**Kick-off: mobile manipulator for machine tending**

Our customer runs lathes and mills in several halls and wants one robot to serve them in turn. We will build a six-axis collaborative arm on a self-driving wheeled base, about 100 a year. The customer operates the machines itself, and its own fitters repair them.

**Work**
- Handle 10 kg, gripper included, with the load's centre up to 100 mm from the tool face.
- Place it 500 mm beyond either side of the base, at heights of 700 to 900 mm.
- Tool face to ISO 9409-1-40-4-M6. The grippers plug into an 8-pin M8 socket and draw 24 V, 1 A.

**Travel**
- Doors are 750 mm clear. At most 1,100 mm long, and 1,200 mm tall when travelling.
- Turn round in a 1.2 m aisle.
- 1.4 m/s on the level, 5% ramps, lift sills with a 30 mm gap.
- Under 300 kg, for the lifts.
- The docks on site charge 48 V machines at 7.5 A, through two contacts 80 mm above the floor.

**Surroundings**
- Coolant splashes, swarf, and up to 40 °C.
- People walk among the machines: ISO 10218-1 and ISO 3691-4 apply.
- One person must be able to push a stopped machine aside.

**Service**
- Battery and wheel drives are changed on site with hand tools, without taking the arm off.
- Any joint's drive can be taken out and replaced as a unit.

We have our own sheet-metal, welding, machining and paint shops, and regular suppliers of forgings, castings, mouldings, extrusions, formed and printed plastics, rubber, springs, gears, motors and electronics.

The designer's answer:

### What the joints and wheels must hold

The worst case is the arm level and stretched, with the load 100 mm out. Links of 368 and 400 mm and a 127 mm tool head put the tool face 895 mm from the shoulder.

- Shoulder: 10 × 9.81 × 0.995 = 98 Nm, plus about 33 for the arm itself: 131 Nm.
- Elbow: 10 × 9.81 × 0.627 = 62 Nm, plus about 12: 74 Nm.
- Wrist: 10 × 9.81 × 0.227 = 22 Nm, plus about 1: 23 Nm.
- Wheels: 260 kg on a 5% ramp with 2% rolling drag needs 260 × 9.81 × 0.07 = 179 N, or 6.7 Nm a wheel.

### Choices that the limits decide

| Question | Chosen | Rejected, and why |
|---|---|---|
| Drive wheels | One at the middle of each side, four castors | At one end, 300 mm from the middle: the far corner sweeps a 1.55 m circle. From the middle it is 0.99 m |
| Wheel mounting | Sprung, on vertical posts | Rigid: at the foot of a 5% ramp the wheels hang 300 × 0.05 / 2 = 7.5 mm clear |
| Joint drives | Three sizes, two of each | The largest size throughout: wrist and elbow gain 1.7 and 1.0 kg, and the shoulder needs about 147 Nm of its 134 |
| Base skin | Two halves that slide off lengthwise | One tub: the cabinet and arm must come off first |

### Grip on a ramp, and not tipping

Each wheel carrier slides on two 16 mm posts and moves 8 mm up and 9 down. Its two springs (3.5 mm wire, 22.5 mean diameter, 9 coils) have a rate of Gd⁴/8D³n = 14.5 N/mm. Squeezed from 80 to 58 mm they press with 2 × 319 = 638 N. At the ramp's foot 421 N remain. With friction of 0.5, two wheels then pull 421 N, against 179 needed.

The arm stands at the deck's centre, so both sides get the same reach. About the near castors, trailing inwards, the rest of the machine holds down with 242 × 9.81 × 0.175 = 415 Nm. Load and arm take about 100. The wheels, pressed down with about 700 N each, take 700 × (0.479 − 0.129) = 245. On a level floor the far castors stay loaded, with about 70 Nm in hand, or 60 with the arm out on the battery's side. An emergency stop at J2's peak adds up to 229 − 131 = 98 Nm and may lift them for a moment; to be tested. With the arm level and out sideways the controller must brake J2 with no more than 131 + 60 = 191 Nm, and so move it more slowly there. The higher the arm is raised, the farther above the floor the load pushes and the lower this limit must be; how low is to be worked out. J1 needs a braking limit too: stopped at its peak with the arm level, it makes the load push sideways with 229 / 0.995 = 230 N, 744 mm above the floor. With the arm between nose and side, those 171 Nm and the overhanging weight together may lift castors. If the power fails, the brakes stop both joints with 192 Nm or more, whatever the controller's limit; the speed must be low enough for that as well, to be tested.

### Six joints from one drive design

Each drive is a cartridge: frameless motor, strain wave gear, crossed roller bearing, brake, two encoders and a round board. A strain wave gear gives 100:1 or 160:1 in one stage and leaves the centre open for cables.

| Axis | Needs, Nm | Motor through gear | Gear's mean limit | Peak | Brake |
|---|---|---|---|---|---|
| J1 | acceleration only, on the level | 134 | 140 | 229 | 192 |
| J2 | 131 | 134 | 140 | 229 | 192 |
| J3 | 74 | 76 | **64** | 120 | 128 |
| J4 | 23 | 76 | 64 | 120 | 128 |
| J5 | 23 | 26 | 27 | 37 | 40 |
| J6 | acceleration only, load centred | 26 | 27 | 37 | 40 |

Motor figures are torque × ratio × 0.7, so J2 has 1.2 × 160 × 0.7. J1's output bearing takes 156 Nm of tilt in running, so the controller keeps J2 below 150 except in an emergency stop.

One housing holds two drives at right angles. The upper arm is a hollow casting with 4 mm walls. Between its hubs the bending stress under the full static load stays below 10 MPa: near the elbow, about 80 Nm on a section of 55 × 64 mm gives about 8. Stiffness and casting set the wall, not strength.

### From the arm down to the floor

Six M5 screws on a 110 mm circle clamp foot and deck to a 20 mm steel backing plate. At J2's peak the most loaded one takes 4 × 229 / (6 × 0.11) = 1,390 N. Four 60 mm square columns carry the plate from a 10 mm cabinet floor. Four risers stand that on a frame of two 10 mm plates joined by 12 mm webs.

### Materials and processes at 100 a year

| Pieces | Material | Process, and what it asks |
|---|---|---|
| Chassis, webs, castor bridges, top plate, cabinet floor, backing plate | Mild steel S235 | Laser cut; bridges bent; web and backing-plate threads cut after welding |
| Columns | Mild steel S235 | Sawn tube |
| Cabinet skin, door | Steel DC01 | Laser cut; skin rolled from one strip |
| Deck | Aluminium 6061-T6 | Routed plate |
| Wheel carriers | Aluminium 6061-T6 | Milled from bar |
| Wheel hubs and rims, foot, forearm sleeve, tool hub and flange, motor cases | Aluminium 6061-T6 | Turned, then drilled; the foot's bolt pockets are milled |
| Treads | TPU | Moulded on the rims |
| Wheel springs | Spring steel | Coiled, ends closed |
| Housings, upper arm, forearm | Aluminium A356 | Sand cast with one core; draft; seats milled |
| Rotor shafts, output hubs | Steel C45 | Turned; shafts' bearing seats ground |
| Shell halves, raised covers | ABS | Vacuum formed; draft; openings routed |
| Housing covers, link caps, pockets, arches | PA12 | Powder printed; clips and curved faces need no tool |

Bought in: gears, motors, brakes, encoders, bearings, castors, 400 W wheel drives with 15:1 reducers, battery, scanners, controllers and safety edges.

### Power, signals and stopping

A 48 V, 15 Ah battery feeds the motors through a 25 A fuse and a contactor. A 24 V converter ahead of the contactor keeps the logic and the wheels' brakes supplied. Power and bus climb through the hollow shafts from board to board, and plugs part them under the foot and in each link. The gripper's lead runs separately, through a slip ring in J6.

Two 270° scanners, two safety edges and two stop buttons feed a category 3 safety controller. A key switch drops the contactor and opens only the wheel brakes, for pushing.

### Building it, and opening it again

1. Weld frame and arm support. Fit carriers, castors, base electrics and scanners.
2. Close the frame and stand the arm support on it.
3. Slide on the shell halves. Fit arches, wheel drives and wheels from the side.
4. Fit controllers, skin, deck, battery and door.
5. Build and test six drives on the bench, screw them into their housings, join the arm and bolt it down.

For service the battery slides out through the door. With wheel and hub off, a wheel drive comes out through the wheel's opening. Six screws free the forearm from its sleeve and bare J4's screws.

### Check against the brief

- **10 kg, 100 mm out:** met at J5, with 23 of 26 Nm. Not shown at J2: 131 of 134 Nm leaves only 2% in hand, on an assumed gear efficiency of 0.7. That must be measured; if it is lower, J2 needs a stronger motor. **Missed at J3** for continuous work with the forearm level: 74 Nm against the gear's mean limit of 64. The next gear is 85 mm across and does not fit the 76 mm elbow. The controller holds the mean over the cycle, or keeps forearm and tool 30° off level. So tilted, the face gets at most 368 + 527 × 0.866 − 325 = 499 mm beyond the side, and less at most heights; for the farthest places only the mean helps.
- **Wrist heat:** **missed** with J5 and J6 both at full rating without a break: the windings may reach 144 °C against 130. Thermistors guard them; to be tested. The controller must limit the mean torque of the two together; how far is to be worked out, with J5 keeping its 23 Nm.
- **500 mm beyond the side:** met with the tool level, 554 mm at the worst height, 900 mm. **Missed** with the tool pointing straight down: its face then reaches only 389 mm at that height. Longer links would overload J2, so we ask the buyer: must any machine be loaded from straight above?
- **Tool face and gripper plug:** met, with four M6 on a 40 mm circle; the port gives 1.5 A against 1.
- **Size:** met, 950 of 1,100 mm long, 650 wide for 750 mm doors, and 1,066 of 1,200 tall with the arm folded.
- **Turning in 1.2 m:** met, 0.99 m.
- **1.4 m/s:** met, 200 rpm × 0.471 m = 1.57 m/s.
- **5% ramp:** met, with 6.7 of 17 Nm a wheel, and 7.5 mm of 8 up and of 9 down. A steeper crest has almost nothing in hand. The wheels need a friction of 179 / 842 = 0.21; on coolant that is to be tested.
- **30 mm sill:** a 65 mm castor dips 3.7 mm; to be tested.
- **Under 300 kg:** met, 250.
- **Docks:** met, with the contacts 80 mm up; a full charge takes 15 / 7.5 = 2 h. The battery is small: 720 Wh, an estimated hour and a quarter with the arm at full work. The machine depends on frequent docking, so we ask the buyer how long it must work between charges; more needs a larger battery.
- **40 °C:** **missed** for J2 at full rating without a break. By estimate its board ends that duty above 33 °C. In hotter halls the controller must hold J2 to a lower mean over the cycle, still to be worked out; that costs pauses.
- **Splashes and swarf:** to be tested, once the cabinet's door and deck have seals and the open hatches between cabinet and base are shielded; the model has neither yet.
- **Pushing by hand:** to be tested. Rolling takes 250 × 9.81 × 0.02 = 49 N, plus the reducers' drag. With a dead battery the wheel brakes stay shut, so they need a hand release.
- **Both standards:** performance levels, stopping distances and contact forces are to be worked out, then tested.
- **Not tipping among people:** **missed** until the braking and speed limits of J1 and J2 are worked out for every position of the arm. Without them a hard stop may lift castors.
- **Service:** met by the layout: the 194 mm wide battery passes a 360 mm doorway, a wheel drive's 100 × 76 mm flange a 157 mm opening, and each joint's drive unscrews whole.
- **Other weak spots:** the arm has no hard stops, so software limits protect the cables. ISO 10218-1 takes these in place of stops only if they are safety-rated; that must be settled before release. The first casting of each kind must be cut open to look for voids.
- **Cost:** not costed.

### Open points

The model that follows has none of these yet:

- The braking and speed limits of J1 and J2, and J2's lower mean in heat: all hold up the release.
- The shared limit for J5 and J6: holds it up too.
- J2's gear efficiency, and J3's mean over the customer's cycle: both must be known first. If J3 stays above 64 Nm, the elbow must grow to take the next gear.
- Seals and hatch shields for the cabinet, a hand release for the wheel brakes, safety-rated limits for the arm's joints, and the figures that both standards ask for: all hold it up.
- The buyer's answers on loading from above and on working time between charges: hold it up, as they may change the arm and the battery.

design.py (build123d, millimetres) builds the pieces and their assembly, and ends with product, the parts list, where each made piece names the folder of its shop programs. Its other words: bodies: what moves as one, the first standing still; joins: how the copies of a body hold; joints: a tree, each at 0 in the pose drawn; stops: copies that meet at the end of a range; couples: gears, screws, belts and cables; rolls: how it runs on the floor; springs: their two ends; cables: drawn only; order: each copy with the way it comes from, and how far; show: about six seconds of the product at work; along: threaded on before the wire is fixed; yearly: how many are made in a year; spec: the ratings, loads, sizes and flows of such a product; drives: what moves each axis; tools: tool points with their payload; unit: two parts of one bought reducer or screw. Part 1 of 4:

FILE: design.py
"""AMR-a six-axis collaborative arm on a differential-drive base. The nose points to -x."""
import math
from bisect import bisect
from functools import cache
from itertools import accumulate
from types import SimpleNamespace

from build123d import *


# ---- Axes of the arm
DECK_Z = 568
SHOULDER_RISE = 176  # deck to J2
UPPER_ARM = 368  # J2 to J3
FOREARM = 400  # J3 to J5
TOOL = 127  # J5 to the tool face
LEAN = 40
SHOULDER_Z = DECK_Z + SHOULDER_RISE
ELBOW_X = UPPER_ARM * math.sin(math.radians(LEAN))
ELBOW_Z = SHOULDER_Z + UPPER_ARM * math.cos(math.radians(LEAN))
WRIST_X = ELBOW_X - FOREARM

FIT = 0.02  # comes off the diameter of a pilot
GEAR_FIT = 0.01  # the same, where it centres a strain wave gear
BEARING_BOND = 0.02  # play of a bonded outer ring
BOND = 0.04  # play of a seat that is bonded with retaining compound
TIGHT = 0.05  # interference of a press fit
SEAT_K5 = 0.01  # interference of a ground bearing seat
LEAD = 0.4  # lead-in chamfer
EDGE_BREAK = 0.3  # of the cut edges of plates that a hand or a cable meets
PITCH = {2: 0.4, 2.5: 0.45, 3: 0.5, 4: 0.7, 5: 0.8, 6: 1, 8: 1.25, 10: 1.5, 12: 1.75}
CLEAR = {2: 2.4, 2.5: 2.9, 3: 3.4, 4: 4.5, 5: 5.5, 6: 6.6, 8: 9, 10: 11, 12: 13.5}
HEAD = {2: 3.8, 2.5: 4.5, 3: 5.5, 4: 7, 5: 8.5, 6: 10, 8: 13, 10: 16, 12: 18}  # ISO 4762


class Module(SimpleNamespace):
    """The sizes of one two-axis module: its housing, and the drive that it holds twice."""
    __hash__ = object.__hash__


# A housing has a barrel along y, whose drive looks to -y, and a leg along -z. front, leg, back: its ends and its cover's,
# from where the axes meet; cut: where the slanted cover face crosses the barrel's axis; *_seat: depth of a drive's shoulder;
# clocked: how far the barrel's drive is turned about its axis, to bring its socket under the cover.
SHOULDER = Module(name="Shoulder", r=47, swell=1.5, blend=22, wall=4, front=55, leg=104, cut=30, back=59, band=15, ring=13,
                  barrel_seat=28, leg_seat=0, clocked=0, rib=12, lug_m=3, lug_r=42, cap_r=39.5, cap_h=13, hub=(68, 126), hub_r=(47, 43.5), web=8)
ELBOW = Module(name="Elbow", r=38, swell=1.2, blend=20, wall=3.5, front=49, leg=90.5, cut=26, back=50, band=7, ring=13,
               barrel_seat=24, leg_seat=0, clocked=0, rib=9, lug_m=3, lug_r=34, cap_r=31.5, cap_h=11, hub=(62, 110), hub_r=(38, 34.5), web=7)
WRIST = Module(name="Wrist", r=32, swell=1, blend=17, wall=3.3, front=41, leg=73, cut=21, back=42, band=6, ring=8,
               barrel_seat=13, leg_seat=2, clocked=180, rib=9, lug_m=2.5, lug_r=29, cap_r=26, cap_h=9, hub=(49, 87), hub_r=(33, 28.5), web=5)
MODULES = SHOULDER, ELBOW, WRIST
SLANT = 28  # of the cover face
LUG_SINK = 2.5  # spot face of a cover screw, under the slanted face
COVER_SCREW = 14
LUG_ANGLES = 30, 150, 200, 340  # cover screws, from +x toward +z
COVER_WALL, COVER_SKIN = 2.2, 0.8  # the second is the least wall outside a screw's head
COVER_LAND, LUG_LAND, RIM_DEEP = 3.5, 2.3, 4.5  # width of the sealing face, what a lug adds to its screw's size, and the housing's rim under them
GASKET_T, GASKET_GAP = 2, 1.5  # foam, and the gap along the barrel that the cover's posts leave it: it is squeezed by a third
SEAM = 0.5  # gap between a seam ring and the link that turns beside it


def sized(module, **sizes):
    vars(module).update(sizes)


# Drives. z runs toward the output from the housing's shoulder.
# Strain wave gear, cup type: frame size, ratio, circular spline, pitch circle, cup length, boss, bore of the wave generator
sized(SHOULDER, size=25, ratio=160, od=85, spline=10, pilot=67, pcd=75, n=12, m=4, teeth_d=63.5, cup=21.8, boss=40, boss_t=5, bore=20, boss_pcd=30, boss_n=8, boss_m=6, cam=28)
sized(ELBOW, size=20, ratio=160, od=70, spline=7.5, pilot=54, pcd=62, n=12, m=3, teeth_d=50.8, cup=21.3, boss=32, boss_t=4, bore=16, boss_pcd=24, boss_n=8, boss_m=5, cam=23)
sized(WRIST, size=17, ratio=100, od=60, spline=5, pilot=48, pcd=54, n=6, m=3, teeth_d=43.2, cup=7.5, boss=28, boss_t=2, bore=15, boss_pcd=22, boss_n=8, boss_m=3, cam=20)
# Crossed roller bearing: outer ring's width, inner ring's diameter, its face, and the screws of the link
sized(SHOULDER, roller_w=15, roller_d=63, face=53, link_pcd=50, link_n=8, link_turn=22.5, link_m=6, link_screw=16, stack_screw=55, boss_screw=16)
sized(ELBOW, roller_w=13, roller_d=51, face=47, link_pcd=40, link_n=6, link_turn=30, link_m=5, link_screw=14, stack_screw=50, boss_screw=14)
sized(WRIST, roller_w=13, roller_d=42, face=35, link_pcd=30, link_n=8, link_turn=22.5, link_m=3, link_screw=12, stack_screw=35, boss_screw=12)
# The dowel that clocks the link and shares its torque, and the two screws that hold a drive together on the bench: diameter and length; the ring that clamps the flexspline
sized(SHOULDER, pin=(5, 10), tie=(3, 45), clamp=3)
sized(ELBOW, pin=(5, 10), tie=(3, 40), clamp=3)
sized(WRIST, pin=(3, 8), tie=(2.5, 30), clamp=1.5)
# Frameless motor (stator, its bore, rotor's bore, stack, end turns), its case, and its bearings (bore, outside, width)
sized(SHOULDER, stator=60, gap_d=43, rotor=33, stack=24, turns=3.5, case=66, flange=4, plate=6, floor=6, fore=(35, 44, 5), aft=(20, 27, 4), mid=(15, 21, 4), hollow=17, tube=(15, 1))
sized(ELBOW, stator=50, gap_d=35, rotor=26, stack=19, turns=3.5, case=55, flange=3.5, plate=5, floor=6, fore=(30, 37, 4), aft=(20, 27, 4), mid=(12, 18, 4), hollow=15, tube=(12, 0.5))
sized(WRIST, stator=44, gap_d=31, rotor=22, stack=14, turns=3, case=47.5, flange=3.5, plate=7, floor=5, fore=(25, 32, 4), aft=(15, 21, 4), mid=(10, 15, 4), hollow=12, tube=(10, 1))
# Brake, encoder rings and board, on three screws. plugs: radius of the power sockets and of the motor's, and from a socket's middle to its mouth
sized(SHOULDER, brake=(56, 12), encoder=26, board=(54, 17), post_pcd=44, post_m=2.5, post_screw=25, lead=(22, 3.5), plugs=(20, 18.4, 4.2), wire=1.3)
sized(ELBOW, brake=(54, 11), encoder=26, board=(54, 17), post_pcd=44, post_m=2.5, post_screw=25, lead=(22, 3.5), plugs=(20, 18.4, 4.2), wire=1.3)
sized(WRIST, brake=(45, 8), encoder=21, board=(45, 12), post_pcd=37, post_m=2, post_screw=20, lead=(18.5, 3), plugs=(16.9, 16.2, 3.3), wire=1)
# The gear's N m at 2000 rpm, as a mean over the work cycle, and as a repeated peak; degrees a second; the motor's N m, and its N m an ampere
sized(SHOULDER, nominal=87, mean=140, peak=229, speed=100, torque=1.2, kt=0.15)
sized(ELBOW, nominal=52, mean=64, peak=120, speed=150, torque=0.68, kt=0.1)
sized(WRIST, nominal=16, mean=27, peak=37, speed=180, torque=0.37, kt=0.13)
GEAR_EFFICIENCY = 0.7
PILOT = 1.5  # length of a centring spigot
BOARD_T = 1.6
RING_T, RING_GAPS = 1.5, (1, 2.5, 0.5)  # encoder rings, and the air from the brake to the motor's ring, on to the output's, and on to the board
POST = 2 * RING_T + sum(RING_GAPS)
THERMAL_PAD = 5, 11, POST + 1  # width, length and free height of the soft pads that lead a bridge's heat from the board to the brake's body
THERMAL_PAD_AT = 23.5, 37  # their radius, and their angle to each side of the motor's leads: clear of the posts and the large capacitors
SEAL_W = 3  # lip seal between rotor shaft and cable tube
BRAKE_FLAT = 0.5  # depth of the flat that drives a brake's hub
CASE_PIN = 3, 8  # the dowel that clocks a drive in its housing
CAM_HUB = 7, 4  # least length of a wave generator's hub, and its wall
COLLAR = 1.5  # on the rotor shaft, between the wave generator and the front bearing
BOARD_ROOM = 0.4, 1.5, 1  # milled free round a leg's board, over its bare face, and over its screws' heads
SLIP_RING = 7.9, 20, 4  # in J6's cable tube: diameter, length, stub
RECESS = 1.2  # a link's centring recess
KEY, KEY_SEAT = (6, 2), 1.2  # DIN 6885 key of the wave generator: length, width and height; depth in the shaft
POSTS, LEAD_ANGLE, BRAKE_ANGLE, READERS = 0, 180, 270, (40, 315)  # angles of the first board screw, the motor's and the brake's leads, and the two readers
TUBE_PLUG, JUMPER_PLUG = 40, 280  # angles of a board's two sockets for power and bus
for s in MODULES:
    s.spline_z = s.flange + s.plate
    s.spacer_z = s.spline_z + s.spline
    s.cam_z = s.spacer_z - max(s.spline, CAM_HUB[0])
    s.fore_z = s.cam_z - COLLAR - s.fore[2]
    s.key_z = s.spacer_z - 0.75 - KEY[0] / 2
    s.boss_z = s.spacer_z + s.cup
    s.roller_z = s.face - 2 - s.roller_w
    s.stack_z = 0.5 - s.turns - s.stack
    s.floor_z = s.stack_z - s.turns - 1
    s.brake_z = s.floor_z - s.floor
    s.post_z = s.brake_z - s.brake[1]
    s.board_z = s.post_z - POST
    s.shaft_end = s.post_z - RING_GAPS[0] - RING_T
    s.mid_z = s.stack_z + 3
    s.pad_sides = () if s is WRIST else (-1, 1)  # air cools the wrist's bridges
    s.rated = min(s.mean, round(s.torque * s.ratio * GEAR_EFFICIENCY))
    s.seat = s.front - s.barrel_seat
    s.neck = s.r - 2
    s.mouth = s.neck - COVER_LAND
    s.leg_at = s.leg - s.leg_seat
    s.out = s.seat + s.face  # from the axes' crossing to the barrel drive's output face

# ---- Links. Upper arm: x along it, y0 to y1 across, half width, fullness
ARM_ROWS = [(0, -123, -71, 41, 3), (30, -131, -70, 43, 2.8), (60, -133, -67, 43, 2.6), (90, -131, -64, 42, 2.5), (140, -129, -65, 39, 2.4),
            (190, -126, -66, 36, 2.4), (240, -124, -66, 34, 2.4), (290, -122, -64, 33, 2.4), (325, -119, -64, 32, 2.5), (345, -115, -64, 32, 2.7), (368, -107, -65, 31, 3)]
# Forearm, from J5: inner and outer point of each section, half height, fullness
CRANK_ROWS = [((202, 8), (239, 8), 35, 3.6), ((197, -5), (240, -11), 37, 3.4), ((188, -17), (237, -33), 34, 3), ((174, -29), (224, -57), 32, 2.7), ((156, -39), (202, -79), 30, 2.6),
              ((134, -47), (167, -91), 29, 2.6), ((109, -52), (122, -93), 28, 2.6), ((79, -54), (79, -93), 27, 2.6), ((44, -53), (44, -91), 26, 2.7), ((20, -52), (20, -88), 26, 2.9), ((0, -52), (0, -84), 26, 3)]
LINK_WALL = 4
CRANK_HUB = 199, 242, 39  # from, to, radius
SOCKET_D, SOCKET_L, SLEEVE_BORE = 64, 30, 51  # where the sleeve enters the forearm
SOCKET_ROWS, SOCKET_ANGLES = (8, 22), (-50, 0, 50)  # its screws, from the mouth and round the far side
SCOOP = 9  # the 45 degree relief round a link cap
CAP_LIP, CAP_DEEP = 4, 6  # the cap seats on a lip this wide and this deep
CAP_SPIGOT, CAP_LEAD = (2.8, 5), 0.8  # wall and length of its spigot, and the lead-in for its O-ring
CAP_CORD, CAP_GROOVE = 2, (1.5, 2.7, 1.2)  # the O-ring; its groove's floor from the bore, width, and start under the seat
BARB, BARB_W = 0.5, 9
PRISE = 10, 3  # notch in the underside of a cap's rim

# ---- Foot
FOOT_R, FOOT_H, FOOT_RIM, FOOT_WAIST = 62.5, 59, 21, 100  # the last is the radius of its hollow flank
FOOT_PCD, FOOT_N, FOOT_FIRST, FOOT_PAD, FOOT_M = 110, 6, 30, 6, 5
FOOT_FLUTE, FOOT_FLARE = 6.5, 25  # radius of a bolt pocket, and the angle at which its sides open
FOOT_ROOM = 40
FOOT_DOWELS, FOOT_DOWEL_D = ((52, 60), (52, 240)), 5  # radius and angle of each; diameter
FOOT_DOWEL_DEEP, FOOT_SLOT = 8, 7  # the foot has a reamed hole for the first, and a radial slot this long for the second
PLUG_X, PLUG_W, PLUG_Z, PLUG_L = 55, 24, (4, 29), 26  # the connector behind the foot
PLUG_FLANGE, PLUG_CUTOUT, PLUG_LEAD_Z = (40, 28, 3), (22, 9), 9  # bulkhead housing of size 3A
PLUG_MID = sum(PLUG_Z) / 2
PLUG_SCREWS = (-15, PLUG_MID), (15, PLUG_MID)

# ---- Tool head, z from J5 toward the tool face
HEAD_R, HEAD_SEAM, HEAD_FRONT = 34.5, 94, 123
HEAD_FIT, HEAD_PLAY, HEAD_DISC = 65, 0.08, 110  # the flange's seat on its hub, and the play for its sealant
HEAD_ROOMS = (37, 114.5), (26, 119)  # diameter and top: over the hub's screws, and for the socket's plug
HEAD_PCD, HEAD_SINK, HEAD_NOTCH = 56, (7, 3.5), 6
HEAD_PIN = 3, 6  # it clocks the flange on its hub
ISO_BOSS, ISO_PCD, ISO_RECESS, ISO_DEPTH, ISO_DOWEL, ISO_TURN = 50, 40, 25, 5, 6, 22.5  # ISO 9409-1-40-4-M6
ISO_BLIND = 8, 7  # depth of its threads and of its dowel hole
TOOL_SOCKET, SOCKET_THREAD = (115, 33.9), (8, 1)  # z and radius of its seat; M8 x 1 of a panel socket

# ---- Base. A plan is: corner centre x, y, corner radius, apex of the bowed end
SHELL_PLAN = 293, 164, 150, 464
SHELL_Z = 20, 144, 156  # lower edge, start of the chamfer, top
SHELL_CHAMFER = 11
SHELL_WALL, SHELL_ROUND = 4, 6
SHELL_LEAN = 2.4  # draft over the wall's height
SHELL_SPLIT = 0.5  # half the gap between front and rear shell
SIDE_Y = SHELL_PLAN[1] + SHELL_PLAN[2]
SIDE_STRIP = 124, 250, 259, 1.5  # a shallow recess under the rim: its lower edge, its end there and at the rim, its floor
NOSE_EDGE = [(63, 70), (77, 98), (236, 118), (255, 47)]  # y, z of the recess round the headlights
NOSE_CHIN, NOSE_LAP, NOSE_T = 62, 4, 3.5
HEADLIGHT = [(89, 93), (227, 110), (208, 80), (99, 84)]
HEADLIGHT_BACK = 431, 180, 94, 12  # x, y, z and angle of its board
BROW = 45, 133, 127, 2.5  # half width, height at its ends and its middle, depth
WINDOW, WINDOW_T = (64, 20, 80), 3  # width, height, z
DOCK = 96, 28, 80  # opening for the charging contacts
LAMP_ANGLE, LAMP_Z, LAMP_L, LAMP_H, LAMP_DEEP = 49, 114, 78, 12, 14
LAMP_BOARD, LAMP_SCREWS, LAMP_HOLE = (64, 11), 54, 2.4
POCKET_ANGLE, POCKET_Z, POCKET_L, POCKET_H, POCKET_R, POCKET_DEEP, POCKET_T = 70, 74, 90, 37, 9, 12, 3.5
BUTTONS, BUTTON_D, STOP_D = (-14.5, 6.5), 12, 16  # places along the pocket, and barrels
BUTTON_PUSH, STOP_PUSH, KEY_TURN = 1.5, 3.5, 90  # their strokes, and the turn of the key switch
BUMPER_Z, BUMPER_R, BUMPER_OUT, BUMPER_END = (27, 40), 7, 4, 112
BUMPER_LEAD = 118, 40, 6  # x, z and diameter of the hole for its cable
ANTENNA, ANTENNA_AT = (80, 20, 1.5), (200, 100)  # sizes; x and z inside the side wall
COVER_TOP, COVER_GAP, COVER_T = 185, 2, 3
COVER_LIFT = 0.5  # the shell's roof slides under a raised cover
COVER_TIP = {"front": 85, "rear": 125}  # radius behind the scanner
COVER_SIDE = {"front": 86, "rear": 102}  # how far a raised cover runs along the side
SCANNER_X, SCANNER_W, SCANNER_Z = 410, 76, (96, 160, 181, 186)  # foot, square top, rim of the hood, top

# ---- Wheels
WHEEL_D, WHEEL_W, WHEEL_FACE, TREAD = 150, 42, 325, 8
AXLE_Z = WHEEL_D / 2
RIM_PCD, RIM_EXTRA, HUB_D, HUB_PCD = 109, 22.5, 90, 54
RIM_WEB, RIM_PLAY, HUB_FLANGE = 10, 0.15, (120, 10)
RIM_RIB, RIM_NOTCHES = (14, 2.5), (12, 10)  # width and height of the rib that keys the tread; count and diameter of its notches
BUMP, DROOP = 8, 9  # travel of a wheel; it needs 7.5 upward on the crest of a 5% ramp, and 7.5 downward at its foot
ARCH_R = WHEEL_D / 2 + 3.5, 86.5, 90  # inside, opening in the shell, outside
ARCH_PLAY, ARCH_DEEP, ARCH_BARB, ARCH_CLIPS = 0.2, 20, 1.2, (-15, 35, 145, 195)  # its play on the shell, its spigot, and the barbs and angles of its tongues
ARCH_FALL = (-32, -7), (44, 6)  # height over the axle and angle at which its lip falls away, so that the wheel's room leaves it a flat edge 1 wide

# ---- Frame
CHASSIS_Z, TOP_Z, PLATE = 20, 142, 10
CHASSIS_TOP = CHASSIS_Z + PLATE
CHASSIS_INSET = 12
TOP_X, TOP_Y, TOP_R = 350, 276, 100
WEB_X, WEB_T, WEB_SCREWS = 135, 12, (-255, -100, 100, 255)
WEB_WINDOW = 90, 44, 106, (-170, 0, 170)  # width, height, z, places
CARRIER_Y, CARRIER_T, CARRIER_EAR, CARRIER_HEAD, CARRIER_BELLY = 260, 30, 45, 52, 42
POST_X, POST_D, POST_PLAY, BUSH_D = 70, 16, 0.25, 20
DRIVE_BODY, DRIVE_OUT, DRIVE_BOLTS, DRIVE_END, DRIVE_FLANGE = 72, 66, (42, 28), 75, 10
SPRING = 3.5, 26, 9, 80  # wire, outside, coils, free length
CASTOR_X, CASTOR_Y, CASTOR_H, CASTOR_D, CASTOR_TRAIL, CASTOR_BOLTS = 300, 195, 90, 65, 20, 30
CASTOR_PLATE = 76, 6  # side, thickness
BRIDGE = 134, 90, 6, 8  # inside span, width, thickness, bend radius
STAND = 116, 80, 4, 26  # scanner stand: inside span, depth, thickness, foot
SCANNER_BOLTS, CAMERA_BOLTS = 46, (32, 43)
SHELL_FEET, SHELL_PIN, SHELL_PIN_AT = (265, 289), (6, 20), 8  # a foot slides onto a pin, this far from its middle
SHELL_SCREWS, DRIVER_WAY = (305, 150), 12  # through the roof, and a hole over each in the cabinet's floor
FILLER_X, FILLER_SCREWS = 322, (338, 22)  # the piece of roof that stays behind a scanner
STANDOFFS, RISERS, RISER_D = ((60, 75), (60, -75), (310, 0)), (110, 228), 40
TRUNK_X, TRUNK_D = 60, 40  # the signal cables' way up to the cabinet
GROMMET = 32, 48, 2.2  # bore, flange, its thickness
HATCH_X, HATCH = 220, (152, 200, 15)  # from the cabinet down to the nose's wiring, and to the wheel drivers behind

# ---- Cabinet
CABINET_PLAN = 240, 160, 150, 408
FLOOR_Z, BAND = 195, 10
FLOOR_TOP = FLOOR_Z + BAND
SKIN_T, DECK_CHAMFER = 1.5, 0.8
DECK_LIP = 2
BACKING = 590, 460, 20
BACKING_WEBS = 40, 90, 85  # what its windows leave: rim, ribs to the columns, radius of the pad under the arm
BACKING_Z = DECK_Z - BAND - DECK_LIP - BACKING[2]
COLUMNS, COLUMN = (255, 150), (60, 4, 8)  # side, wall, corner radius
SHELF_Z, SHELF_T, SHELF_L, SHELF_LIP = 410, 4, 550, 32
SHIM = 5.3, 10, 1  # ISO 7089 M5, between a lip of the shelf and a column; the fitter puts in as many as the gap takes
SHELF_WAY = 120  # the cables hang free in this opening
TAB_X, TAB = 218, (40, 26, 2)  # width, leg, thickness
SKIN_H = DECK_Z - BAND - FLOOR_TOP - 0.6  # the deck rests on the backing plate, not on the skin
DOOR_W, DOOR_GAP = 390, 0.5  # service door on the far side
JAMB, DOOR_SCREWS = (30, 310, 4), (18, 155, 292)  # width, length, thickness; the screws along it
DOOR_PIN_X, DOOR_PIN = 150, (5, 20)  # the door hooks over two pins in the floor
PULL, PULL_Z, PULL_CUP = (80, 22), 300, (14, 16, 2)  # finger opening and its height; the cup's room over it, depth and wall
BATTERY, BATTERY_SOCKET, BATTERY_Y = (144, 170, 139), (0, 50), 222  # it stands right behind the door

# Electrical units: length, width, height, screw, and where each stands
UNITS = {
    "Wheel driver": (130, 60, 44, 4, [(HATCH_X, 62, CHASSIS_TOP), (HATCH_X, -62, CHASSIS_TOP)]),
    "Signal module": (54, 44, 34, 4, [(184, 0, CHASSIS_TOP)]),
    "Sounder": (44, 44, 34, 4, [(260, 0, CHASSIS_TOP)]),
    "Fuse box": (104, 44, 30, 4, [(-163, 258, FLOOR_TOP)]),
    "Contactor": (44, 44, 60, 4, [(160, 255, FLOOR_TOP)]),
    "Converter": (150, 84, 36, 4, [(-55, -40, FLOOR_TOP)]),
    "Arm controller": (170, 190, 130, 4, [(0, -195, FLOOR_TOP)]),
    "Computer": (170, 150, 56, 4, [(-130, 25, SHELF_Z)]),
    "Safety controller": (130, 96, 60, 4, [(172, -58, SHELF_Z)]),
    "Radio": (100, 70, 28, 4, [(160, 62, SHELF_Z)]),
}
EAR, EAR_T, SOCKET_PITCH = 12, 3, 22
LANE_Z, OVER_FLOOR, UNDER_SHELF, LOFT_Z = 120, 300, 362, 505  # heights at which the cables run in the base and in the cabinet
AISLE = 120, 128  # x and y at which they turn round the battery

LOW, HIGH = (Align.CENTER, Align.CENTER, Align.MIN), (Align.CENTER, Align.CENTER, Align.MAX)


# ---------------------------------------------------------------- shapes that many pieces use

def polar(r, angle):
    return r * math.cos(math.radians(angle)), r * math.sin(math.radians(angle))


def circle_of(pcd, count, first=0):
    return [polar(pcd / 2, first + 360 * k / count) for k in range(count)]


def corners(x, y):
    return [(x, y), (-x, y), (-x, -y), (x, -y)]


def broken(profile):
    """A profile of (r, z) points, in which (r, z, c) is a corner with a chamfer c."""
    points = []
    for before, corner, after in zip([profile[-1], *profile], profile, [*profile[1:], profile[0]]):
        here = Vector(*corner[:2])
        cuts = [here + (Vector(*other[:2]) - here).normalized() * corner[2] for other in (before, after)] if len(corner) > 2 else [here]
        points += [(p.X, p.Y) for p in cuts]
    return points


def half_section(profile, plane=Plane.XZ, coves=None):
    """The sketch that a round piece is revolved from. coves: {r: R} leads to the point at r by a hollow arc."""
    points = broken(profile)
    with BuildSketch(plane) as sketch:
        with BuildLine():
            for start, end in zip(points, [*points[1:], points[0]]):
                if coves and end[0] in coves and start[0] < end[0]:
                    RadiusArc(start, end, -coves[end[0]])
                elif math.dist(start, end) > 1e-6:
                    Line(start, end)
        make_face()
    return sketch.sketch


def ring(bore, outside, z0, z1, lead=0):
    edge = (lead,) if lead else ()
    return [(bore / 2, z0, *edge), (outside / 2, z0, *edge), (outside / 2, z1, *edge), (bore / 2, z1, *edge)]


def turned(profile, at=Plane.XY):
    """A profile revolved about the z axis of a plane."""
    with BuildPart() as part:
        revolve(half_section(profile, Plane(at.origin, at.x_dir, -at.y_dir)), Axis(at.origin, at.z_dir))
    return part.part


def prism(plane, sketch, start, end):
    """A sketch carried along a plane's normal."""
    with BuildPart() as part:
        extrude(plane.offset(start) * sketch, end - start, dir=plane.z_dir)
    return part.part


def rounded(w, h, r, at=(0, 0)):
    with BuildSketch() as sketch:
        with Locations(at):
            RectangleRounded(w, h, r)
    return sketch.sketch


def slot(length, width):
    with BuildSketch() as sketch:
        SlotOverall(length, width)
    return sketch.sketch


def disc(r, at=(0, 0)):
    with BuildSketch() as sketch:
        with Locations(at):
            Circle(r)
    return sketch.sketch


def figure(points, r=0):
    with BuildSketch() as sketch:
        with BuildLine():
            Polyline(*points, close=True)
        make_face()
        if r:
            fillet(sketch.vertices(), r)
    return sketch.sketch


def drilled(profile, *groups):
    """A turned piece with its holes."""
    with BuildPart() as part:
        revolve(half_section(profile), Axis.Z)
        if groups:
            add(cutters(*groups), mode=Mode.SUBTRACT)
    return part.part


class Holes(SimpleNamespace):
    """Equal holes that go down into a plane. tap: depth of the thread; sink: a counterbore (d, depth); flat: they have a flat floor."""

    def __init__(self, plane, spots, d, depth, tap=0, ream=False, sink=None, countersink=0, flat=False, pitch=None):
        plane = plane if isinstance(plane, Plane) else Plane.XY.offset(plane)
        super().__init__(plane=plane, spots=spots, d=d, depth=depth, tap=tap, ream=ream, sink=sink, countersink=countersink, flat=flat, pitch=pitch or PITCH.get(d, 0))

    def places(self, z=0):
        return [self.plane.location * Pos(*spot, z) for spot in self.spots]

    def threads(self):
        ends = zip(self.places(), self.places(-self.tap))
        return [{"male": False, "d": self.d, "pitch": self.pitch, "from": list(a.position), "to": list(b.position)} for a, b in ends if self.tap]


def tapped(plane, spots, m, depth, through=False, pitch=None):
    return Holes(plane, spots, m, depth if through else depth + 3 * PITCH[m], tap=depth, pitch=pitch)


def cutters(*groups):
    """The solids that groups of holes take away."""
    tools = []
    for h in groups:
        r = h.d / 2
        core = r - h.pitch / 2 if h.tap else r
        mouth = [(h.sink[0] / 2, 0), (h.sink[0] / 2, -h.sink[1]), (r, -h.sink[1])] if h.sink else [(h.countersink / 2, 0), (r, r - h.countersink / 2)] if h.countersink else [(r, 0)]
        thread = [(r, -h.tap), (core, -h.tap)] if h.tap else []
        floor = [(core, -h.depth)] * (h.tap < h.depth) + [(0, -h.depth - core * math.tan(math.radians(20)) * (not h.flat))]
        one = turned([(0, 0), *mouth, *thread, *floor])
        tools += [place * one for place in h.places()]
    return tools


def under(z):
    """The plane at height z, seen from below: x stays, y turns round."""
    return Plane((0, 0, z), (1, 0, 0), (0, 0, -1))


def oval(a, b, high, fullness, draft=1.5):
    """A section from point a to point b of the parting plane, high to each side; fullness 2 is an ellipse, 4 nearly square."""
    a, b = Vector(*a), Vector(*b)
    middle, across, half, lean, edges = (a + b) / 2, (a - b).normalized(), (a - b).length / 2, high * math.tan(math.radians(draft)), []
    for side in (1, -1):
        turns = [k * math.pi / 200 for k in range(201)]
        rise = [math.sin(t) ** (2 / fullness) if 0 < k < 200 else 0 for k, t in enumerate(turns)]
        fine = [middle + across * ((half - lean * r) * math.copysign(abs(math.cos(t)) ** (2 / fullness), math.cos(t))) + Vector(0, 0, side * high * r) for t, r in zip(turns, rise)]
        run = [0, *accumulate((q - p).length for p, q in zip(fine, fine[1:]))]
        spots = [(bisect(run, step := run[-1] * k / 12) - 1, step) for k in range(1, 12)]
        points = [fine[0], *(fine[i] + (fine[i + 1] - fine[i]) * ((step - run[i]) / (run[i + 1] - run[i])) for i, step in spots), fine[-1]]
        ways = [(across * -lean + Vector(0, 0, way * side * high)).normalized() * (run[-1] / 12) for way in (1, -1)]
        edges.append(Edge.make_spline(points, ways, parameters=list(range(13)), scale=False))
    return Wire(edges)


def limb(rows, wall=0):
    """A smooth solid through sections (a, b, high, fullness); with a wall, the room inside it."""
    inward = lambda p, q: tuple(Vector(*p) + (Vector(*q) - Vector(*p)).normalized() * wall)
    return Solid.make_loft([oval(inward(a, b), inward(b, a), high - wall, fullness) for a, b, high, fullness in rows])


# ---------------------------------------------------------------- standard parts

@cache
def make_cap_screw(m, length):
    """ISO 4762"""
    with BuildPart() as screw:
        revolve(half_section([(0, -length), (m / 2, -length, 0.12 * m), (m / 2, 0), (HEAD[m] / 2, 0), (HEAD[m] / 2, m, 0.1 * m), (0, m)]), Axis.Z)
        with BuildSketch(Plane.XY.offset(m)):
            RegularPolygon(0.4 * m, 6, major_radius=False)
        extrude(amount=-0.55 * m, mode=Mode.SUBTRACT)
    return screw.part


@cache
def make_countersunk_screw(m, length):
    """ISO 10642"""
    with BuildPart() as screw:
        revolve(half_section([(0, -length), (m / 2, -length, 0.1 * m), (m / 2, -0.62 * m), (1.12 * m, 0), (0, 0)]), Axis.Z)
        with BuildSketch():
            RegularPolygon(0.3 * m, 6, major_radius=False)
        extrude(amount=-0.44 * m, mode=Mode.SUBTRACT)
    return screw.part


@cache
def make_button_screw(m, length):
    """ISO 7380"""
    with BuildPart() as screw:
        with BuildSketch(Plane.XZ):
            with BuildLine():
                Polyline((0.39 * m, 0.55 * m), (0, 0.55 * m), (0, -length), (0.38 * m, -length), (m / 2, 0.12 * m - length), (m / 2, 0), (0.95 * m, 0), (0.95 * m, 0.08 * m))
                RadiusArc((0.39 * m, 0.55 * m), (0.95 * m, 0.08 * m), m)
            make_face()
        revolve(axis=Axis.Z)
        with BuildSketch(Plane.XY.offset(0.55 * m)):
            RegularPolygon(0.31 * m, 6, major_radius=False)
        extrude(amount=-0.35 * m, mode=Mode.SUBTRACT)
    return screw.part


@cache
def make_tapping_screw(d, length):
    with BuildPart() as screw:
        revolve(half_section([(0, -length), (d / 2, -length, 0.3 * d), (d / 2, 0), (0.95 * d, 0), (0.95 * d, 0.7 * d, 0.25 * d), (0, 0.7 * d)]), Axis.Z)
        with BuildSketch(Plane.XY.offset(0.7 * d)):
            Rectangle(d, 0.2 * d)
            Rectangle(0.2 * d, d)
        extrude(amount=-0.4 * d, mode=Mode.SUBTRACT)
    return screw.part


def make_dowel(d, length):
    """ISO 2338, m6"""
    r = (d + SEAT_K5) / 2
    return drilled([(0, 0), (r, 0, LEAD), (r, length, LEAD), (0, length)])


def make_grommet(panel):
    """Its panel lies under z = 0."""
    bore, hole, flange, lip = GROMMET[0] / 2, TRUNK_D / 2, GROMMET[1] / 2, GROMMET[2]
    return drilled([(bore, lip, 1), (flange, lip, 1), (flange, 0), (hole, 0), (hole, -panel), (flange, -panel), (flange, -panel - lip, 1), (bore, -panel - lip, 1)])


def make_bearing_ring(bearing, outer):
    bore, outside, width = bearing
    split_d = bore + 0.36 * (outside - bore)
    return drilled(ring(split_d + 0.4, outside, 0, width, 0.2) if outer else ring(bore, split_d, 0, width, 0.2))


# ---------------------------------------------------------------- a joint drive; z = 0 on the housing's shoulder

def stack_holes(s, z, depth):
    return Holes(z, circle_of(s.pcd, s.n), CLEAR[s.m], depth)


def tie_spots(s):
    return circle_of(s.pcd, 2, 180 / s.n)


def ring_holes(s, z, depth):
    """The holes through one ring of the stack: for the screws into the housing, and for the two ties."""
    return [stack_holes(s, z, depth), Holes(z, tie_spots(s), CLEAR[s.tie[0]], depth)]


def case_pin_hole(s, plane, depth):
    return Holes(plane, [polar(s.pcd / 2, 120 + 180 / s.n)], CASE_PIN[0], depth, ream=True)


def link_pin_hole(s, plane, depth=None):
    """Through a link's web, unless a depth is given."""
    return Holes(plane, [(s.link_pcd / 2, 0)], s.pin[0], depth or s.web, ream=True)


def boss_holes(s, z, depth):
    return Holes(z, circle_of(s.boss_pcd, s.boss_n), CLEAR[s.boss_m], depth)


def link_holes(s, plane):
    """The screws of a link's web; the plane lies under their heads."""
    return Holes(plane, circle_of(s.link_pcd, s.link_n, s.link_turn), CLEAR[s.link_m], s.web)


def post_spots(s):
    return circle_of(s.post_pcd, 3, POSTS)


def flipped(spots):
    return [(x, -y) for x, y in spots]


def make_circular_spline(s):
    """Its fine teeth are drawn as a smooth bore"""
    teeth, pilot, r = 0.502 * s.teeth_d, (s.pilot - GEAR_FIT) / 2, (s.od - FIT) / 2
    return drilled([(teeth, s.spline_z - PILOT + 0.2), (pilot, s.spline_z - PILOT + 0.2, 0.3), (pilot, s.spline_z), (r, s.spline_z, LEAD), (r, s.spacer_z, LEAD),
                    (pilot, s.spacer_z), (pilot, s.spacer_z + PILOT, 0.3), (teeth, s.spacer_z + PILOT)], *ring_holes(s, s.spacer_z, s.spline))


def make_flexspline(s):
    r, t, z = 0.496 * s.teeth_d, 0.012 * s.teeth_d, s.boss_z
    return drilled([(s.bore / 2, z), (s.boss / 2, z), (s.boss / 2, z - 1), (r, z - 1, 3 * t), (r, s.spline_z), (r - t, s.spline_z), (r - t, z - 1 - t, 2.5 * t),
                    (s.boss / 2, z - 1 - t), (s.boss / 2, z - s.boss_t), (s.bore / 2, z - s.boss_t)], boss_holes(s, z, s.boss_t))


def key_face(s):
    """It touches the seat of the wave generator; its x axis runs along the shaft."""
    return Plane((s.cam / 2, 0, s.key_z), (0, 0, 1), (1, 0, 0))


def make_key():
    with BuildPart() as key:
        extrude(slot(*KEY), KEY[1])
        chamfer(key.edges().filter_by(Plane.XY), 0.2)
    return key.part


def make_wave_generator(s):
    """A hollow cam with its thin ball bearing; it is an ellipse of a few tenths, and is drawn round"""
    race, ball = 0.42 * s.teeth_d, 0.07 * s.teeth_d
    with BuildPart() as part:
        revolve(half_section(ring(s.cam, s.cam + 2 * CAM_HUB[1], s.cam_z, s.spacer_z, 0.3)), Axis.Z)
        revolve(half_section(ring(s.cam + CAM_HUB[1], 0.96 * s.teeth_d, s.spline_z, s.spacer_z, 0.3)), Axis.Z)
        revolve(half_section(ring(2 * race - ball, 2 * race + ball, s.spline_z + s.spline / 2, s.spacer_z)), Axis.Z, mode=Mode.SUBTRACT)
        with Locations((0, 0, s.spline_z + s.spline / 2)):
            with PolarLocations(race, 12):
                Cylinder(0.4 * ball, ball)
        add(prism(key_face(s), rounded(2 * s.spline + KEY[0], KEY[1], 0.1), -1, 1), mode=Mode.SUBTRACT)
    return part.part


def roller_holes(s):
    return Holes(s.face - 2, circle_of(s.pcd, s.n), CLEAR[s.m], s.roller_w, sink=(HEAD[s.m] + 0.7, s.m + 0.2))


def roller_tie_holes(s):
    m, length = s.tie
    return Holes(s.face - 2, tie_spots(s), CLEAR[m], s.roller_w, sink=(HEAD[m] + 0.7, s.face - 2 - length - 0.6))


def make_roller_outer(s):
    """Outer ring of the crossed roller bearing, with its lip seal; it is relieved round the gear's cup."""
    bore, pilot, r, sunk = s.roller_d / 2 + 0.3, (s.pilot - GEAR_FIT) / 2, (s.od - FIT) / 2, roller_holes(s)
    relief = s.pilot / 2 - 0.7
    with BuildPart() as part:
        revolve(half_section([(relief, s.roller_z - PILOT), (pilot, s.roller_z - PILOT, 0.2), (pilot, s.roller_z), (r, s.roller_z, LEAD), (r, s.face - 2, LEAD), (bore, s.face - 2),
                              (bore, s.boss_z), (relief, s.boss_z)]), Axis.Z)
        add(cutters(sunk, roller_tie_holes(s)), mode=Mode.SUBTRACT)
        if s.pcd + sunk.sink[0] > s.od - 1:  # the heads' seats are open to the rim
            with BuildSketch(sunk.plane):
                with PolarLocations(s.pcd / 2, s.n):
                    Rectangle(sunk.sink[0], sunk.sink[0] - 0.2, align=(Align.MIN, Align.CENTER))
            extrude(amount=-sunk.sink[1], mode=Mode.SUBTRACT)
    return part.part


def roller_threads(s):
    deep = s.face - s.boss_z
    return tapped(s.face, circle_of(s.link_pcd, s.link_n, s.link_turn), s.link_m, deep, True), tapped(s.face, circle_of(s.boss_pcd, s.boss_n), s.boss_m, deep, True)


def make_roller_inner(s):
    return drilled(ring(s.bore, s.roller_d - FIT, s.boss_z, s.face, 0.3), *roller_threads(s), link_pin_hole(s, s.face, s.pin[1] / 2))


def make_stator(s):
    top = s.stack_z + s.stack
    with BuildPart() as part:
        revolve(half_section(ring(s.gap_d, s.stator, s.stack_z, top, 0.3)), Axis.Z)
        with BuildSketch(Plane.XY.offset(s.stack_z - s.turns)):  # twelve coils
            Circle(s.stator / 2 - 1.5)
            Circle(s.gap_d / 2 + 0.8, mode=Mode.SUBTRACT)
            with PolarLocations(s.stator / 4, 12, 15):
                Rectangle(s.stator / 2, 0.8, mode=Mode.SUBTRACT)
        extrude(amount=s.stack + 2 * s.turns)
    return part.part


def make_rotor(s):
    with BuildPart() as part:
        with BuildSketch(Plane.XY.offset(s.stack_z)):
            Circle(s.gap_d / 2 - 0.5)
            Circle(s.rotor / 2, mode=Mode.SUBTRACT)
            with PolarLocations(s.gap_d / 2 - 0.5, 14):  # between the magnets
                Rectangle(3, 0.5, mode=Mode.SUBTRACT)
        extrude(amount=s.stack)
    return part.part


def motor_case_profile(s):
    r, body, bore, seat = (s.od - FIT) / 2, (s.case - FIT) / 2, (s.stator + BOND) / 2, (s.aft[1] + BEARING_BOND) / 2
    return [(seat, s.brake_z, 0.3), (body, s.brake_z, LEAD), (body, 0), (r, 0, LEAD), (r, s.flange, LEAD), (bore, s.flange, LEAD), (bore, s.stack_z), (s.stator / 2 - 1, s.stack_z),
            (s.stator / 2 - 1, s.floor_z), (seat - 1.25, s.floor_z), (seat - 1.25, s.brake_z + s.aft[2]), (seat, s.brake_z + s.aft[2])]


def motor_case_holes(s):
    back = under(s.brake_z)
    return [stack_holes(s, s.flange, s.flange), tapped(s.flange, tie_spots(s), s.tie[0], s.flange, True), case_pin_hole(s, s.flange, s.flange),
            tapped(back, flipped(post_spots(s)), s.post_m, s.floor, True), Holes(back, flipped([polar(s.lead[0], LEAD_ANGLE)]), s.lead[1], s.floor)]


def make_motor_case(s):
    return drilled(motor_case_profile(s), *motor_case_holes(s))


def make_lead_bush(s):
    """It keeps the motor's leads off the edges of their hole."""
    return drilled(ring(s.lead[1] - 0.5, s.lead[1] - BOND, s.brake_z, s.floor_z))


def bearing_plate_profile(s):
    """It is centred in the motor case, and centres the circular spline."""
    r, spigot, seat, back, front = (s.od - FIT) / 2, (s.stator + BOND - FIT) / 2, (s.fore[1] + BEARING_BOND) / 2, s.flange - PILOT, s.spline_z - PILOT
    return [(seat - 1.25, back), (spigot, back, 0.3), (spigot, s.flange), (r, s.flange, LEAD), (r, s.spline_z, LEAD), (s.pilot / 2, s.spline_z, 0.3), (s.pilot / 2, front),
            (seat, front, 0.3), (seat, s.fore_z), (seat - 1.25, s.fore_z)]


def bearing_plate_holes(s):
    return ring_holes(s, s.spline_z, s.plate)


def make_bearing_plate(s):
    return drilled(bearing_plate_profile(s), *bearing_plate_holes(s))


def gear_spacer_profile(s):
    return ring(s.pilot, s.od - FIT, s.spacer_z, s.roller_z, 0.3)


def gear_spacer_holes(s):
    return ring_holes(s, s.roller_z, s.roller_z - s.spacer_z)


def make_gear_spacer(s):
    return drilled(gear_spacer_profile(s), *gear_spacer_holes(s))


def rotor_shaft_profile(s, stock=0):
    """It steps down both ways from a collar, and is bored out for the tube's bearing and seal. stock: left on the seats for grinding."""
    tight, bore = SEAT_K5 + stock, (s.mid[1] + BEARING_BOND) / 2
    steps = [(s.fore[0] + 2, s.cam_z), (s.fore[0] + tight, s.cam_z - COLLAR), (s.rotor - BOND, s.stack_z + s.stack),
             (s.aft[0] + 2, s.stack_z), (s.aft[0] + tight, s.brake_z + s.aft[2]), (s.aft[0] - BOND, s.brake_z), (s.hollow, s.shaft_end)]
    points = [(s.hollow / 2, s.mid_z), (bore, s.mid_z), (bore, s.spacer_z, LEAD), ((s.cam + tight) / 2, s.spacer_z, 0.3), ((s.cam + tight) / 2, s.cam_z)]
    for (d, z), (next_d, next_z) in zip(steps, steps[1:]):
        points += [(d / 2, z), (d / 2, next_z, 0.3) if d - next_d > 1 else (d / 2, next_z)]
    return [*points, (s.hollow / 2, s.shaft_end, 0.3)]


def brake_flat(s):
    """The flat on the rotor shaft: its height over the axis, and the z at which it ends."""
    return s.aft[0] / 2 - BRAKE_FLAT, s.brake_z - 1


def make_rotor_shaft(s):
    high, end = brake_flat(s)
    with BuildPart() as part:
        revolve(half_section(rotor_shaft_profile(s)), Axis.Z)
        extrude(key_face(s) * slot(*KEY), -KEY_SEAT, mode=Mode.SUBTRACT)
        with Locations((high + 0.5, 0, end)):
            Box(1, s.aft[0], end - s.shaft_end, align=HIGH, mode=Mode.SUBTRACT)
    return part.part


def make_shaft_seal(s):
    """Pressed into the rotor shaft; its lip runs on the cable tube, and keeps the gear's grease from brake and encoders."""
    lip, outside, front = (s.tube[0] - TIGHT) / 2, (s.mid[1] + BEARING_BOND + TIGHT) / 2, s.spacer_z - LEAD
    back = front - SEAL_W
    return drilled([(lip + 0.5, back), (outside, back, 0.3), (outside, front), (outside - 0.8, front), (outside - 0.8, back + 1), (lip + 0.9, back + 1), (lip + 0.6, front - 0.4), (lip, front - 0.7)])


def tube_ends(s):
    return s.board_z + RING_GAPS[2], s.boss_z + 2.5


def output_hub_profile(s):
    """It clamps the flexspline to the output bearing and centres the two. The cable tube stops on its lip, which leads the wires out over a bevel."""
    z, top, end = s.boss_z - s.boss_t, s.boss_z + 4, tube_ends(s)[1]
    seat, lip, spigot = s.tube[0] / 2, s.tube[0] / 2 - s.tube[1], (s.bore - GEAR_FIT) / 2
    return [(seat, z - s.clamp, 0.3), (s.boss / 2, z - s.clamp, 0.3), (s.boss / 2, z, 0.3), (spigot, z), (spigot, top, 0.3), (lip, top, 0.8), (lip, end), (seat, end)]


def output_hub_holes(s):
    return [boss_holes(s, under(s.boss_z - s.boss_t - s.clamp), s.clamp)]


def make_output_hub(s):
    return drilled(output_hub_profile(s), *output_hub_holes(s))

def make_cable_tube(s):
    """It turns with the output, keeps the cables off the rotor, and carries the output encoder flush with its end. It is ground for its bearing and seal in the rotor shaft."""
    return drilled(ring(s.tube[0] - 2 * s.tube[1], s.tube[0] - BEARING_BOND, *tube_ends(s)))


def make_cable_bush(s):
    """It stands still in the board's hole, so that the wires leave the turning tube over a rounded edge."""
    bore, hole = s.tube[0] / 2 - s.tube[1], s.board[1] / 2
    with BuildPart() as part:
        revolve(half_section([(bore, 0), (hole - 0.05, 0, 0.3), (hole - 0.05, BOARD_T), (hole + 0.7, BOARD_T), (hole + 0.7, BOARD_T + 0.8), (bore, BOARD_T + 0.8)]), Axis.Z)
        fillet(part.edges().filter_by(GeomType.CIRCLE).group_by(Axis.Z)[-1].sort_by(SortBy.RADIUS)[0], 1.8)
    return part.part


def slip_ring_ends():
    """The end of its stub, flush with J6's board, and the two ends of its body."""
    start = tube_ends(WRIST)[0] + 0.5
    return WRIST.board_z - BOARD_T, start, start + SLIP_RING[1]


def make_slip_ring():
    """Its body turns with J6's tube, so that the tool's leads are never twisted there."""
    (d, length, stub), (_, start, end) = SLIP_RING, slip_ring_ends()
    return drilled([(stub / 2 + 0.05, start), (d / 2, start, 0.3), (d / 2, end, 0.3), (0, end), (0, start + length / 2), (stub / 2 + 0.05, start + length / 2)])


def make_slip_ring_stub():
    (_, length, d), (end, start, _) = SLIP_RING, slip_ring_ends()
    return drilled([(0, end), (d / 2, end, 0.2), (d / 2, start + length / 2 - 0.1), (0, start + length / 2 - 0.1)])


def make_slip_ring_washer():
    """Rubber: it keeps the stub from turning in the board's bush, and lets it follow the tube."""
    return drilled(ring(SLIP_RING[2] + BOND, WRIST.tube[0] - 2 * WRIST.tube[1] - BOND, WRIST.board_z - BOARD_T, WRIST.board_z))


def make_brake_body(s):
    """Coil, springs and armature round a friction disc."""
    bore, room = s.aft[1] / 2 - 1, s.post_pcd / 2 - 2.5
    with BuildPart() as part:
        revolve(half_section([(bore, s.brake_z), (s.brake[0] / 2, s.brake_z, 0.3), (s.brake[0] / 2, s.post_z, 0.3), (bore, s.post_z), (bore, s.post_z + 1.3),
                              (room, s.post_z + 1.3), (room, s.post_z + 3.2), (bore, s.post_z + 3.2)]), Axis.Z)
        add(cutters(Holes(s.brake_z, post_spots(s), CLEAR[s.post_m], s.brake[1])), mode=Mode.SUBTRACT)
        with Locations(Rot(0, 0, LEAD_ANGLE) * Pos(s.lead[0] - s.lead[1] / 2, 0, s.post_z)):  # way for the leads
            Box(s.brake[0], s.lead[1] + 1, s.brake[1], align=(Align.MIN, Align.CENTER, Align.MIN), mode=Mode.SUBTRACT)
    return part.part


def make_brake_disc(s):
    """A hub with a D bore; the friction disc floats on its splines, and is drawn as one with it"""
    bore, hub, rim, back = s.aft[0] / 2, s.aft[0] / 2 + 1, s.post_pcd / 2 - 3, s.post_z - RING_GAPS[0]
    high, end = brake_flat(s)
    with BuildPart() as part:
        revolve(half_section([(bore, s.brake_z), (hub, s.brake_z), (hub, s.post_z + 3), (rim, s.post_z + 3), (rim, s.post_z + 1.5), (hub, s.post_z + 1.5), (hub, back), (bore, back)]), Axis.Z)
        add(prism(Plane.XY, disc(bore + 0.5) & rounded(2, s.aft[0], 0.1, (high + 1 + FIT, 0)), back, end - 0.5))
    return part.part


def encoder_z(s, output):
    return tube_ends(s)[0] if output else s.shaft_end


def make_encoder_ring(s, output):
    z = encoder_z(s, output)
    return drilled(ring(s.tube[0] if output else s.aft[0], s.encoder, z, z + RING_T, 0.2))


def make_encoder_reader(s, output):
    """It stands on the board's underside, and its head looks at the rim of its own ring only."""
    z, inner = encoder_z(s, output), (Align.MIN, Align.CENTER, Align.MIN)
    with BuildPart() as part:
        with Locations(Rot(0, 0, READERS[output]) * Pos(s.encoder / 2 + 0.3, 0, 0)):
            with Locations((1, 0, s.board_z)):
                Box(2.5, 6, z + RING_T - s.board_z, align=inner)
            with Locations((0, 0, z)):
                Box(1, 4, RING_T, align=inner)
    return part.part


def make_board_post(s):
    return drilled(ring(s.post_m + 0.2, 2 * s.post_m, 0, POST))


def make_thermal_pad():
    """As the board squeezes it; it yields round the board's low parts."""
    with BuildPart() as part:
        Box(*THERMAL_PAD[:2], POST, align=HIGH)
    return part.part


def board_holes(s):
    return Holes(BOARD_T, flipped(post_spots(s)), s.post_m + 0.2, BOARD_T)


def make_drive_board(s):
    return drilled(ring(s.board[1], s.board[0], 0, BOARD_T), board_holes(s))


def seam_ring_profile(s):
    return ring(s.od + BOND, 2 * s.r, 0, s.ring - SEAM, LEAD)


def make_seam_ring(s):
    return drilled(seam_ring_profile(s))


# ---------------------------------------------------------------- housings and covers

def toward_link(y=0, x=0):
    """A plane whose z axis is a barrel's, pointing to the link that it drives."""
    return Plane((x, -y, 0), (1, 0, 0), (0, -1, 0))


def barrel_plane(s, y):
    """The same."""
    return Plane(toward_link(y).location * Rot(0, 0, s.clocked))


def cover_face(s, offset=0, slant=SLANT):
    return Plane((0, s.cut + offset, 0), (1, 0, 0), (0, *polar(1, slant)))


@cache
def tee(s, wall=0):
    """Barrel and leg with the blend between them, longer than the housing at all three ends."""
    with BuildPart() as part:
        with BuildSketch():
            with BuildLine():
                ThreePointArc((s.r - 2 * s.swell - wall, -1.75 * s.front), (s.r + s.swell - wall, 0), (s.r - 2 * s.swell - wall, 1.75 * s.front))
                Polyline((s.r - 2 * s.swell - wall, 1.75 * s.front), (0, 1.75 * s.front), (0, -1.75 * s.front), (s.r - 2 * s.swell - wall, -1.75 * s.front))
            make_face()
        add(Rot(0, -90, 0) * revolve(axis=Axis.Y, mode=Mode.PRIVATE))
        Cylinder(s.r - wall, s.leg + 10, rotation=(0, 0, 90), align=HIGH)
        fillet(part.edges().filter_by(GeomType.BSPLINE), s.blend + wall)
    return part.part


@cache
def housing_skin(s, stock=0):
    with BuildPart() as part:
        add(tee(s))
        split(bisect_by=cover_face(s, stock), keep=Keep.BOTTOM)
        split(bisect_by=toward_link(s.front + stock), keep=Keep.BOTTOM)
        split(bisect_by=under(-s.leg - stock), keep=Keep.BOTTOM)
    return part.part


def lug_spots(s):
    """The cover's screws: x, z, and the y of the spot face under each."""
    return [(x, z, s.cut - z * math.tan(math.radians(SLANT)) - LUG_SINK) for x, z in (polar(s.lug_r, angle) for angle in LUG_ANGLES)]


def from_behind(x, y, z):
    return Plane((x, y, z), (1, 0, 0), (0, 1, 0))


@cache
def housing_room(s):
    """What the core leaves free, but for the two drives' bores."""
    with BuildPart() as room:
        add(tee(s, s.wall))
        split(bisect_by=under(s.rib - s.leg_at), keep=Keep.BOTTOM)
        add(prism(toward_link(), rounded(4 * s.r, 4 * s.leg, 1), s.r - s.wall - 2, 3 * s.front), mode=Mode.SUBTRACT)
        add(prism(toward_link(), disc(s.od / 2 + 3.5), s.seat - s.rib, s.front), mode=Mode.SUBTRACT)
        with BuildPart(mode=Mode.SUBTRACT):  # the rim under the gasket
            add(prism(cover_face(s, -RIM_DEEP), disc(3 * s.r), 0, 3 * s.r))
            add(prism(from_behind(0, 0, 0), disc(s.mouth), -s.r, 5 * s.r), mode=Mode.SUBTRACT)
        for x, z, y in lug_spots(s):
            add(prism(from_behind(x, y, z), disc(s.lug_m + LUG_LAND), -11, 8), mode=Mode.SUBTRACT)
    return room.part


def housing_bores(s):
    """The seats of the two drives: the plane of each end, the gear's depth, and the bore for the motor case."""
    return [(barrel_plane(s, s.front), s.barrel_seat, s.case + 0.3), (under(-s.leg), s.leg_seat, s.case + (0.3 if s.leg_seat else 0))]


def board_reliefs(s):
    """What is milled from the barrel's seat, through the leg's bore: a plan and its roof over the bare board, and another over its parts, which stops short of the barrel's gear."""
    (round_it, bare, heads), face = BOARD_ROOM, BOARD_T - s.board_z - s.leg_at
    r = s.board[0] / 2 + round_it
    with BuildSketch() as parts:
        Circle(r)
        if r > s.seat - 2:
            with Locations((0, 2 - s.seat)):
                Rectangle(2 * r, r, align=(Align.CENTER, Align.MAX), mode=Mode.SUBTRACT)
            fillet(parts.vertices().group_by(Axis.Y)[0], 9)
    return [(disc(r), face + bare), (parts.sketch, face + s.post_m + heads)]


def housing_holes(s):
    stacks = [tapped(plane.offset(-seat), circle_of(s.pcd, s.n), s.m, s.rib, True) for plane, seat, _ in housing_bores(s)]
    spots = [Holes(from_behind(x, y + 5, z), [(0, 0)], 2 * s.lug_m + 1, 5, flat=True) for x, z, y in lug_spots(s)]
    lugs = [tapped(from_behind(x, y, z), [(0, 0)], s.lug_m, 7) for x, z, y in lug_spots(s)]
    pins = [case_pin_hole(s, plane.offset(-seat), CASE_PIN[1] - s.flange + 1) for plane, seat, _ in housing_bores(s)]
    return stacks, pins, spots, lugs


def make_housing(s):
    with BuildPart() as part:
        add(housing_skin(s))
        add(housing_room(s), mode=Mode.SUBTRACT)
        for plane, seat, bore in housing_bores(s):
            mouth = [(s.od / 2 + LEAD, 0), (s.od / 2, -LEAD), (s.od / 2, -seat), (bore / 2, -seat)] if seat else [(bore / 2 + LEAD, 0), (bore / 2, -LEAD)]
            add(turned([(0, 0), *mouth, (bore / 2, -seat - s.rib - 0.5), (0, -seat - s.rib - 0.5)], plane), mode=Mode.SUBTRACT)
        for plan, roof in board_reliefs(s):
            add(prism(Plane.XY, plan, -s.od / 2 - 5, roof), mode=Mode.SUBTRACT)
        for groups in housing_holes(s):
            add(cutters(*groups), mode=Mode.SUBTRACT)
    return part.part


def cover_screws(s):
    return [from_behind(x, y + COVER_SCREW - 6, z) for x, z, y in lug_spots(s)]


def make_housing_cover(s):
    """A wedge that ends the barrel square; its rim is bevelled in toward the housing. Four posts stop it on the spot faces, outside the gasket's line."""
    outer, steep, head = s.r + s.swell / 2, SLANT + 4, HEAD[s.lug_m] / 2 + 0.4
    end = max(s.r - 0.5, s.lug_r + head + COVER_SKIN)
    with BuildPart() as part:
        for plane, r, slant in ((cover_face(s, GASKET_GAP), s.neck, SLANT), (cover_face(s, s.band, steep), outer + 1, steep), (cover_face(s, 2 * s.back), outer + 1, SLANT)):
            with BuildSketch(plane):
                Ellipse(r, r / math.cos(math.radians(slant)))
        loft(ruled=True)
        with BuildPart(mode=Mode.INTERSECT) as crown:
            revolve(half_section([(0, -10), (outer + 0.5, -10), (end, s.back), (0, s.back)], Plane.XY), Axis.Y)
            fillet(crown.edges().filter_by(GeomType.CIRCLE).sort_by(Axis.Y)[-1], 3)
        with BuildPart(mode=Mode.SUBTRACT):
            add(prism(from_behind(0, 0, 0), disc(s.mouth), -10, s.back - COVER_WALL))
            for x, z, y in lug_spots(s):
                add(prism(from_behind(x, y, z), disc(s.lug_m + LUG_LAND), -5, s.back), mode=Mode.SUBTRACT)
        for (x, z, y), seat, angle in zip(lug_spots(s), cover_screws(s), LUG_ANGLES):
            add(prism(from_behind(x, y, z), disc(s.lug_m + 0.1), 0, 7))
            add(prism(seat, disc(head), 0, s.back), mode=Mode.SUBTRACT)
            add(prism(seat, disc(CLEAR[s.lug_m] / 2), -COVER_SCREW, 0), mode=Mode.SUBTRACT)
            add(prism(from_behind(x, s.back, z), Rot(0, 0, -angle) * Pos(5, 0) * slot(HEAD[s.lug_m] + 11.5, HEAD[s.lug_m] + 1.5), -6, 1), mode=Mode.SUBTRACT)
    return part.part


def gasket_plan(s):
    """It lies in the cover's face, and passes each post on the inside"""
    stretch, rise = 1 / math.cos(math.radians(SLANT)), GASKET_GAP * math.sin(math.radians(SLANT)) / 2
    lugs = [(x, -z * stretch + rise) for x, z, _ in lug_spots(s)]
    with BuildSketch() as sketch:
        Ellipse(s.neck, s.neck * stretch)
        with BuildSketch(mode=Mode.SUBTRACT):
            Ellipse(s.mouth, s.mouth * stretch)
            with Locations(*lugs):
                Circle(s.lug_m + LUG_LAND + 1, mode=Mode.SUBTRACT)
        with Locations(*lugs):
            Circle((s.lug_m + 0.4) * stretch, mode=Mode.SUBTRACT)
    return sketch.sketch


def make_gasket(s):
    with BuildPart() as part:
        extrude(gasket_plan(s), GASKET_T)
    return part.part


# ---------------------------------------------------------------- links

def hub(s, x=0):
    (near, far), (wide, slim) = s.hub, s.hub_r
    return turned([(0, near), (wide, near), (wide, near + 12), (slim, far - 1.5), (s.cap_r + 1.5, far + 1.3), (0, far + 3)], toward_link(0, x))


def hub_room(s, x=0):
    """The room over the screws' heads, behind the lip that the cap clips on."""
    return prism(toward_link(0, x), disc(s.hub_r[1] - LINK_WALL), s.out + s.web, s.hub[1] - CAP_DEEP)


def hub_walls(s, x=0):
    """What a limb's room leaves standing: the web, and the wall under the cap."""
    r, far = s.cap_r + 2.5, s.hub[1] - CAP_DEEP
    return [prism(toward_link(0, x), disc(s.hub_r[0] + 0.5), 0, s.out + s.web), turned([(0, far), (r, far), (r + 16, far + 16), (0, far + 16)], toward_link(0, x))]
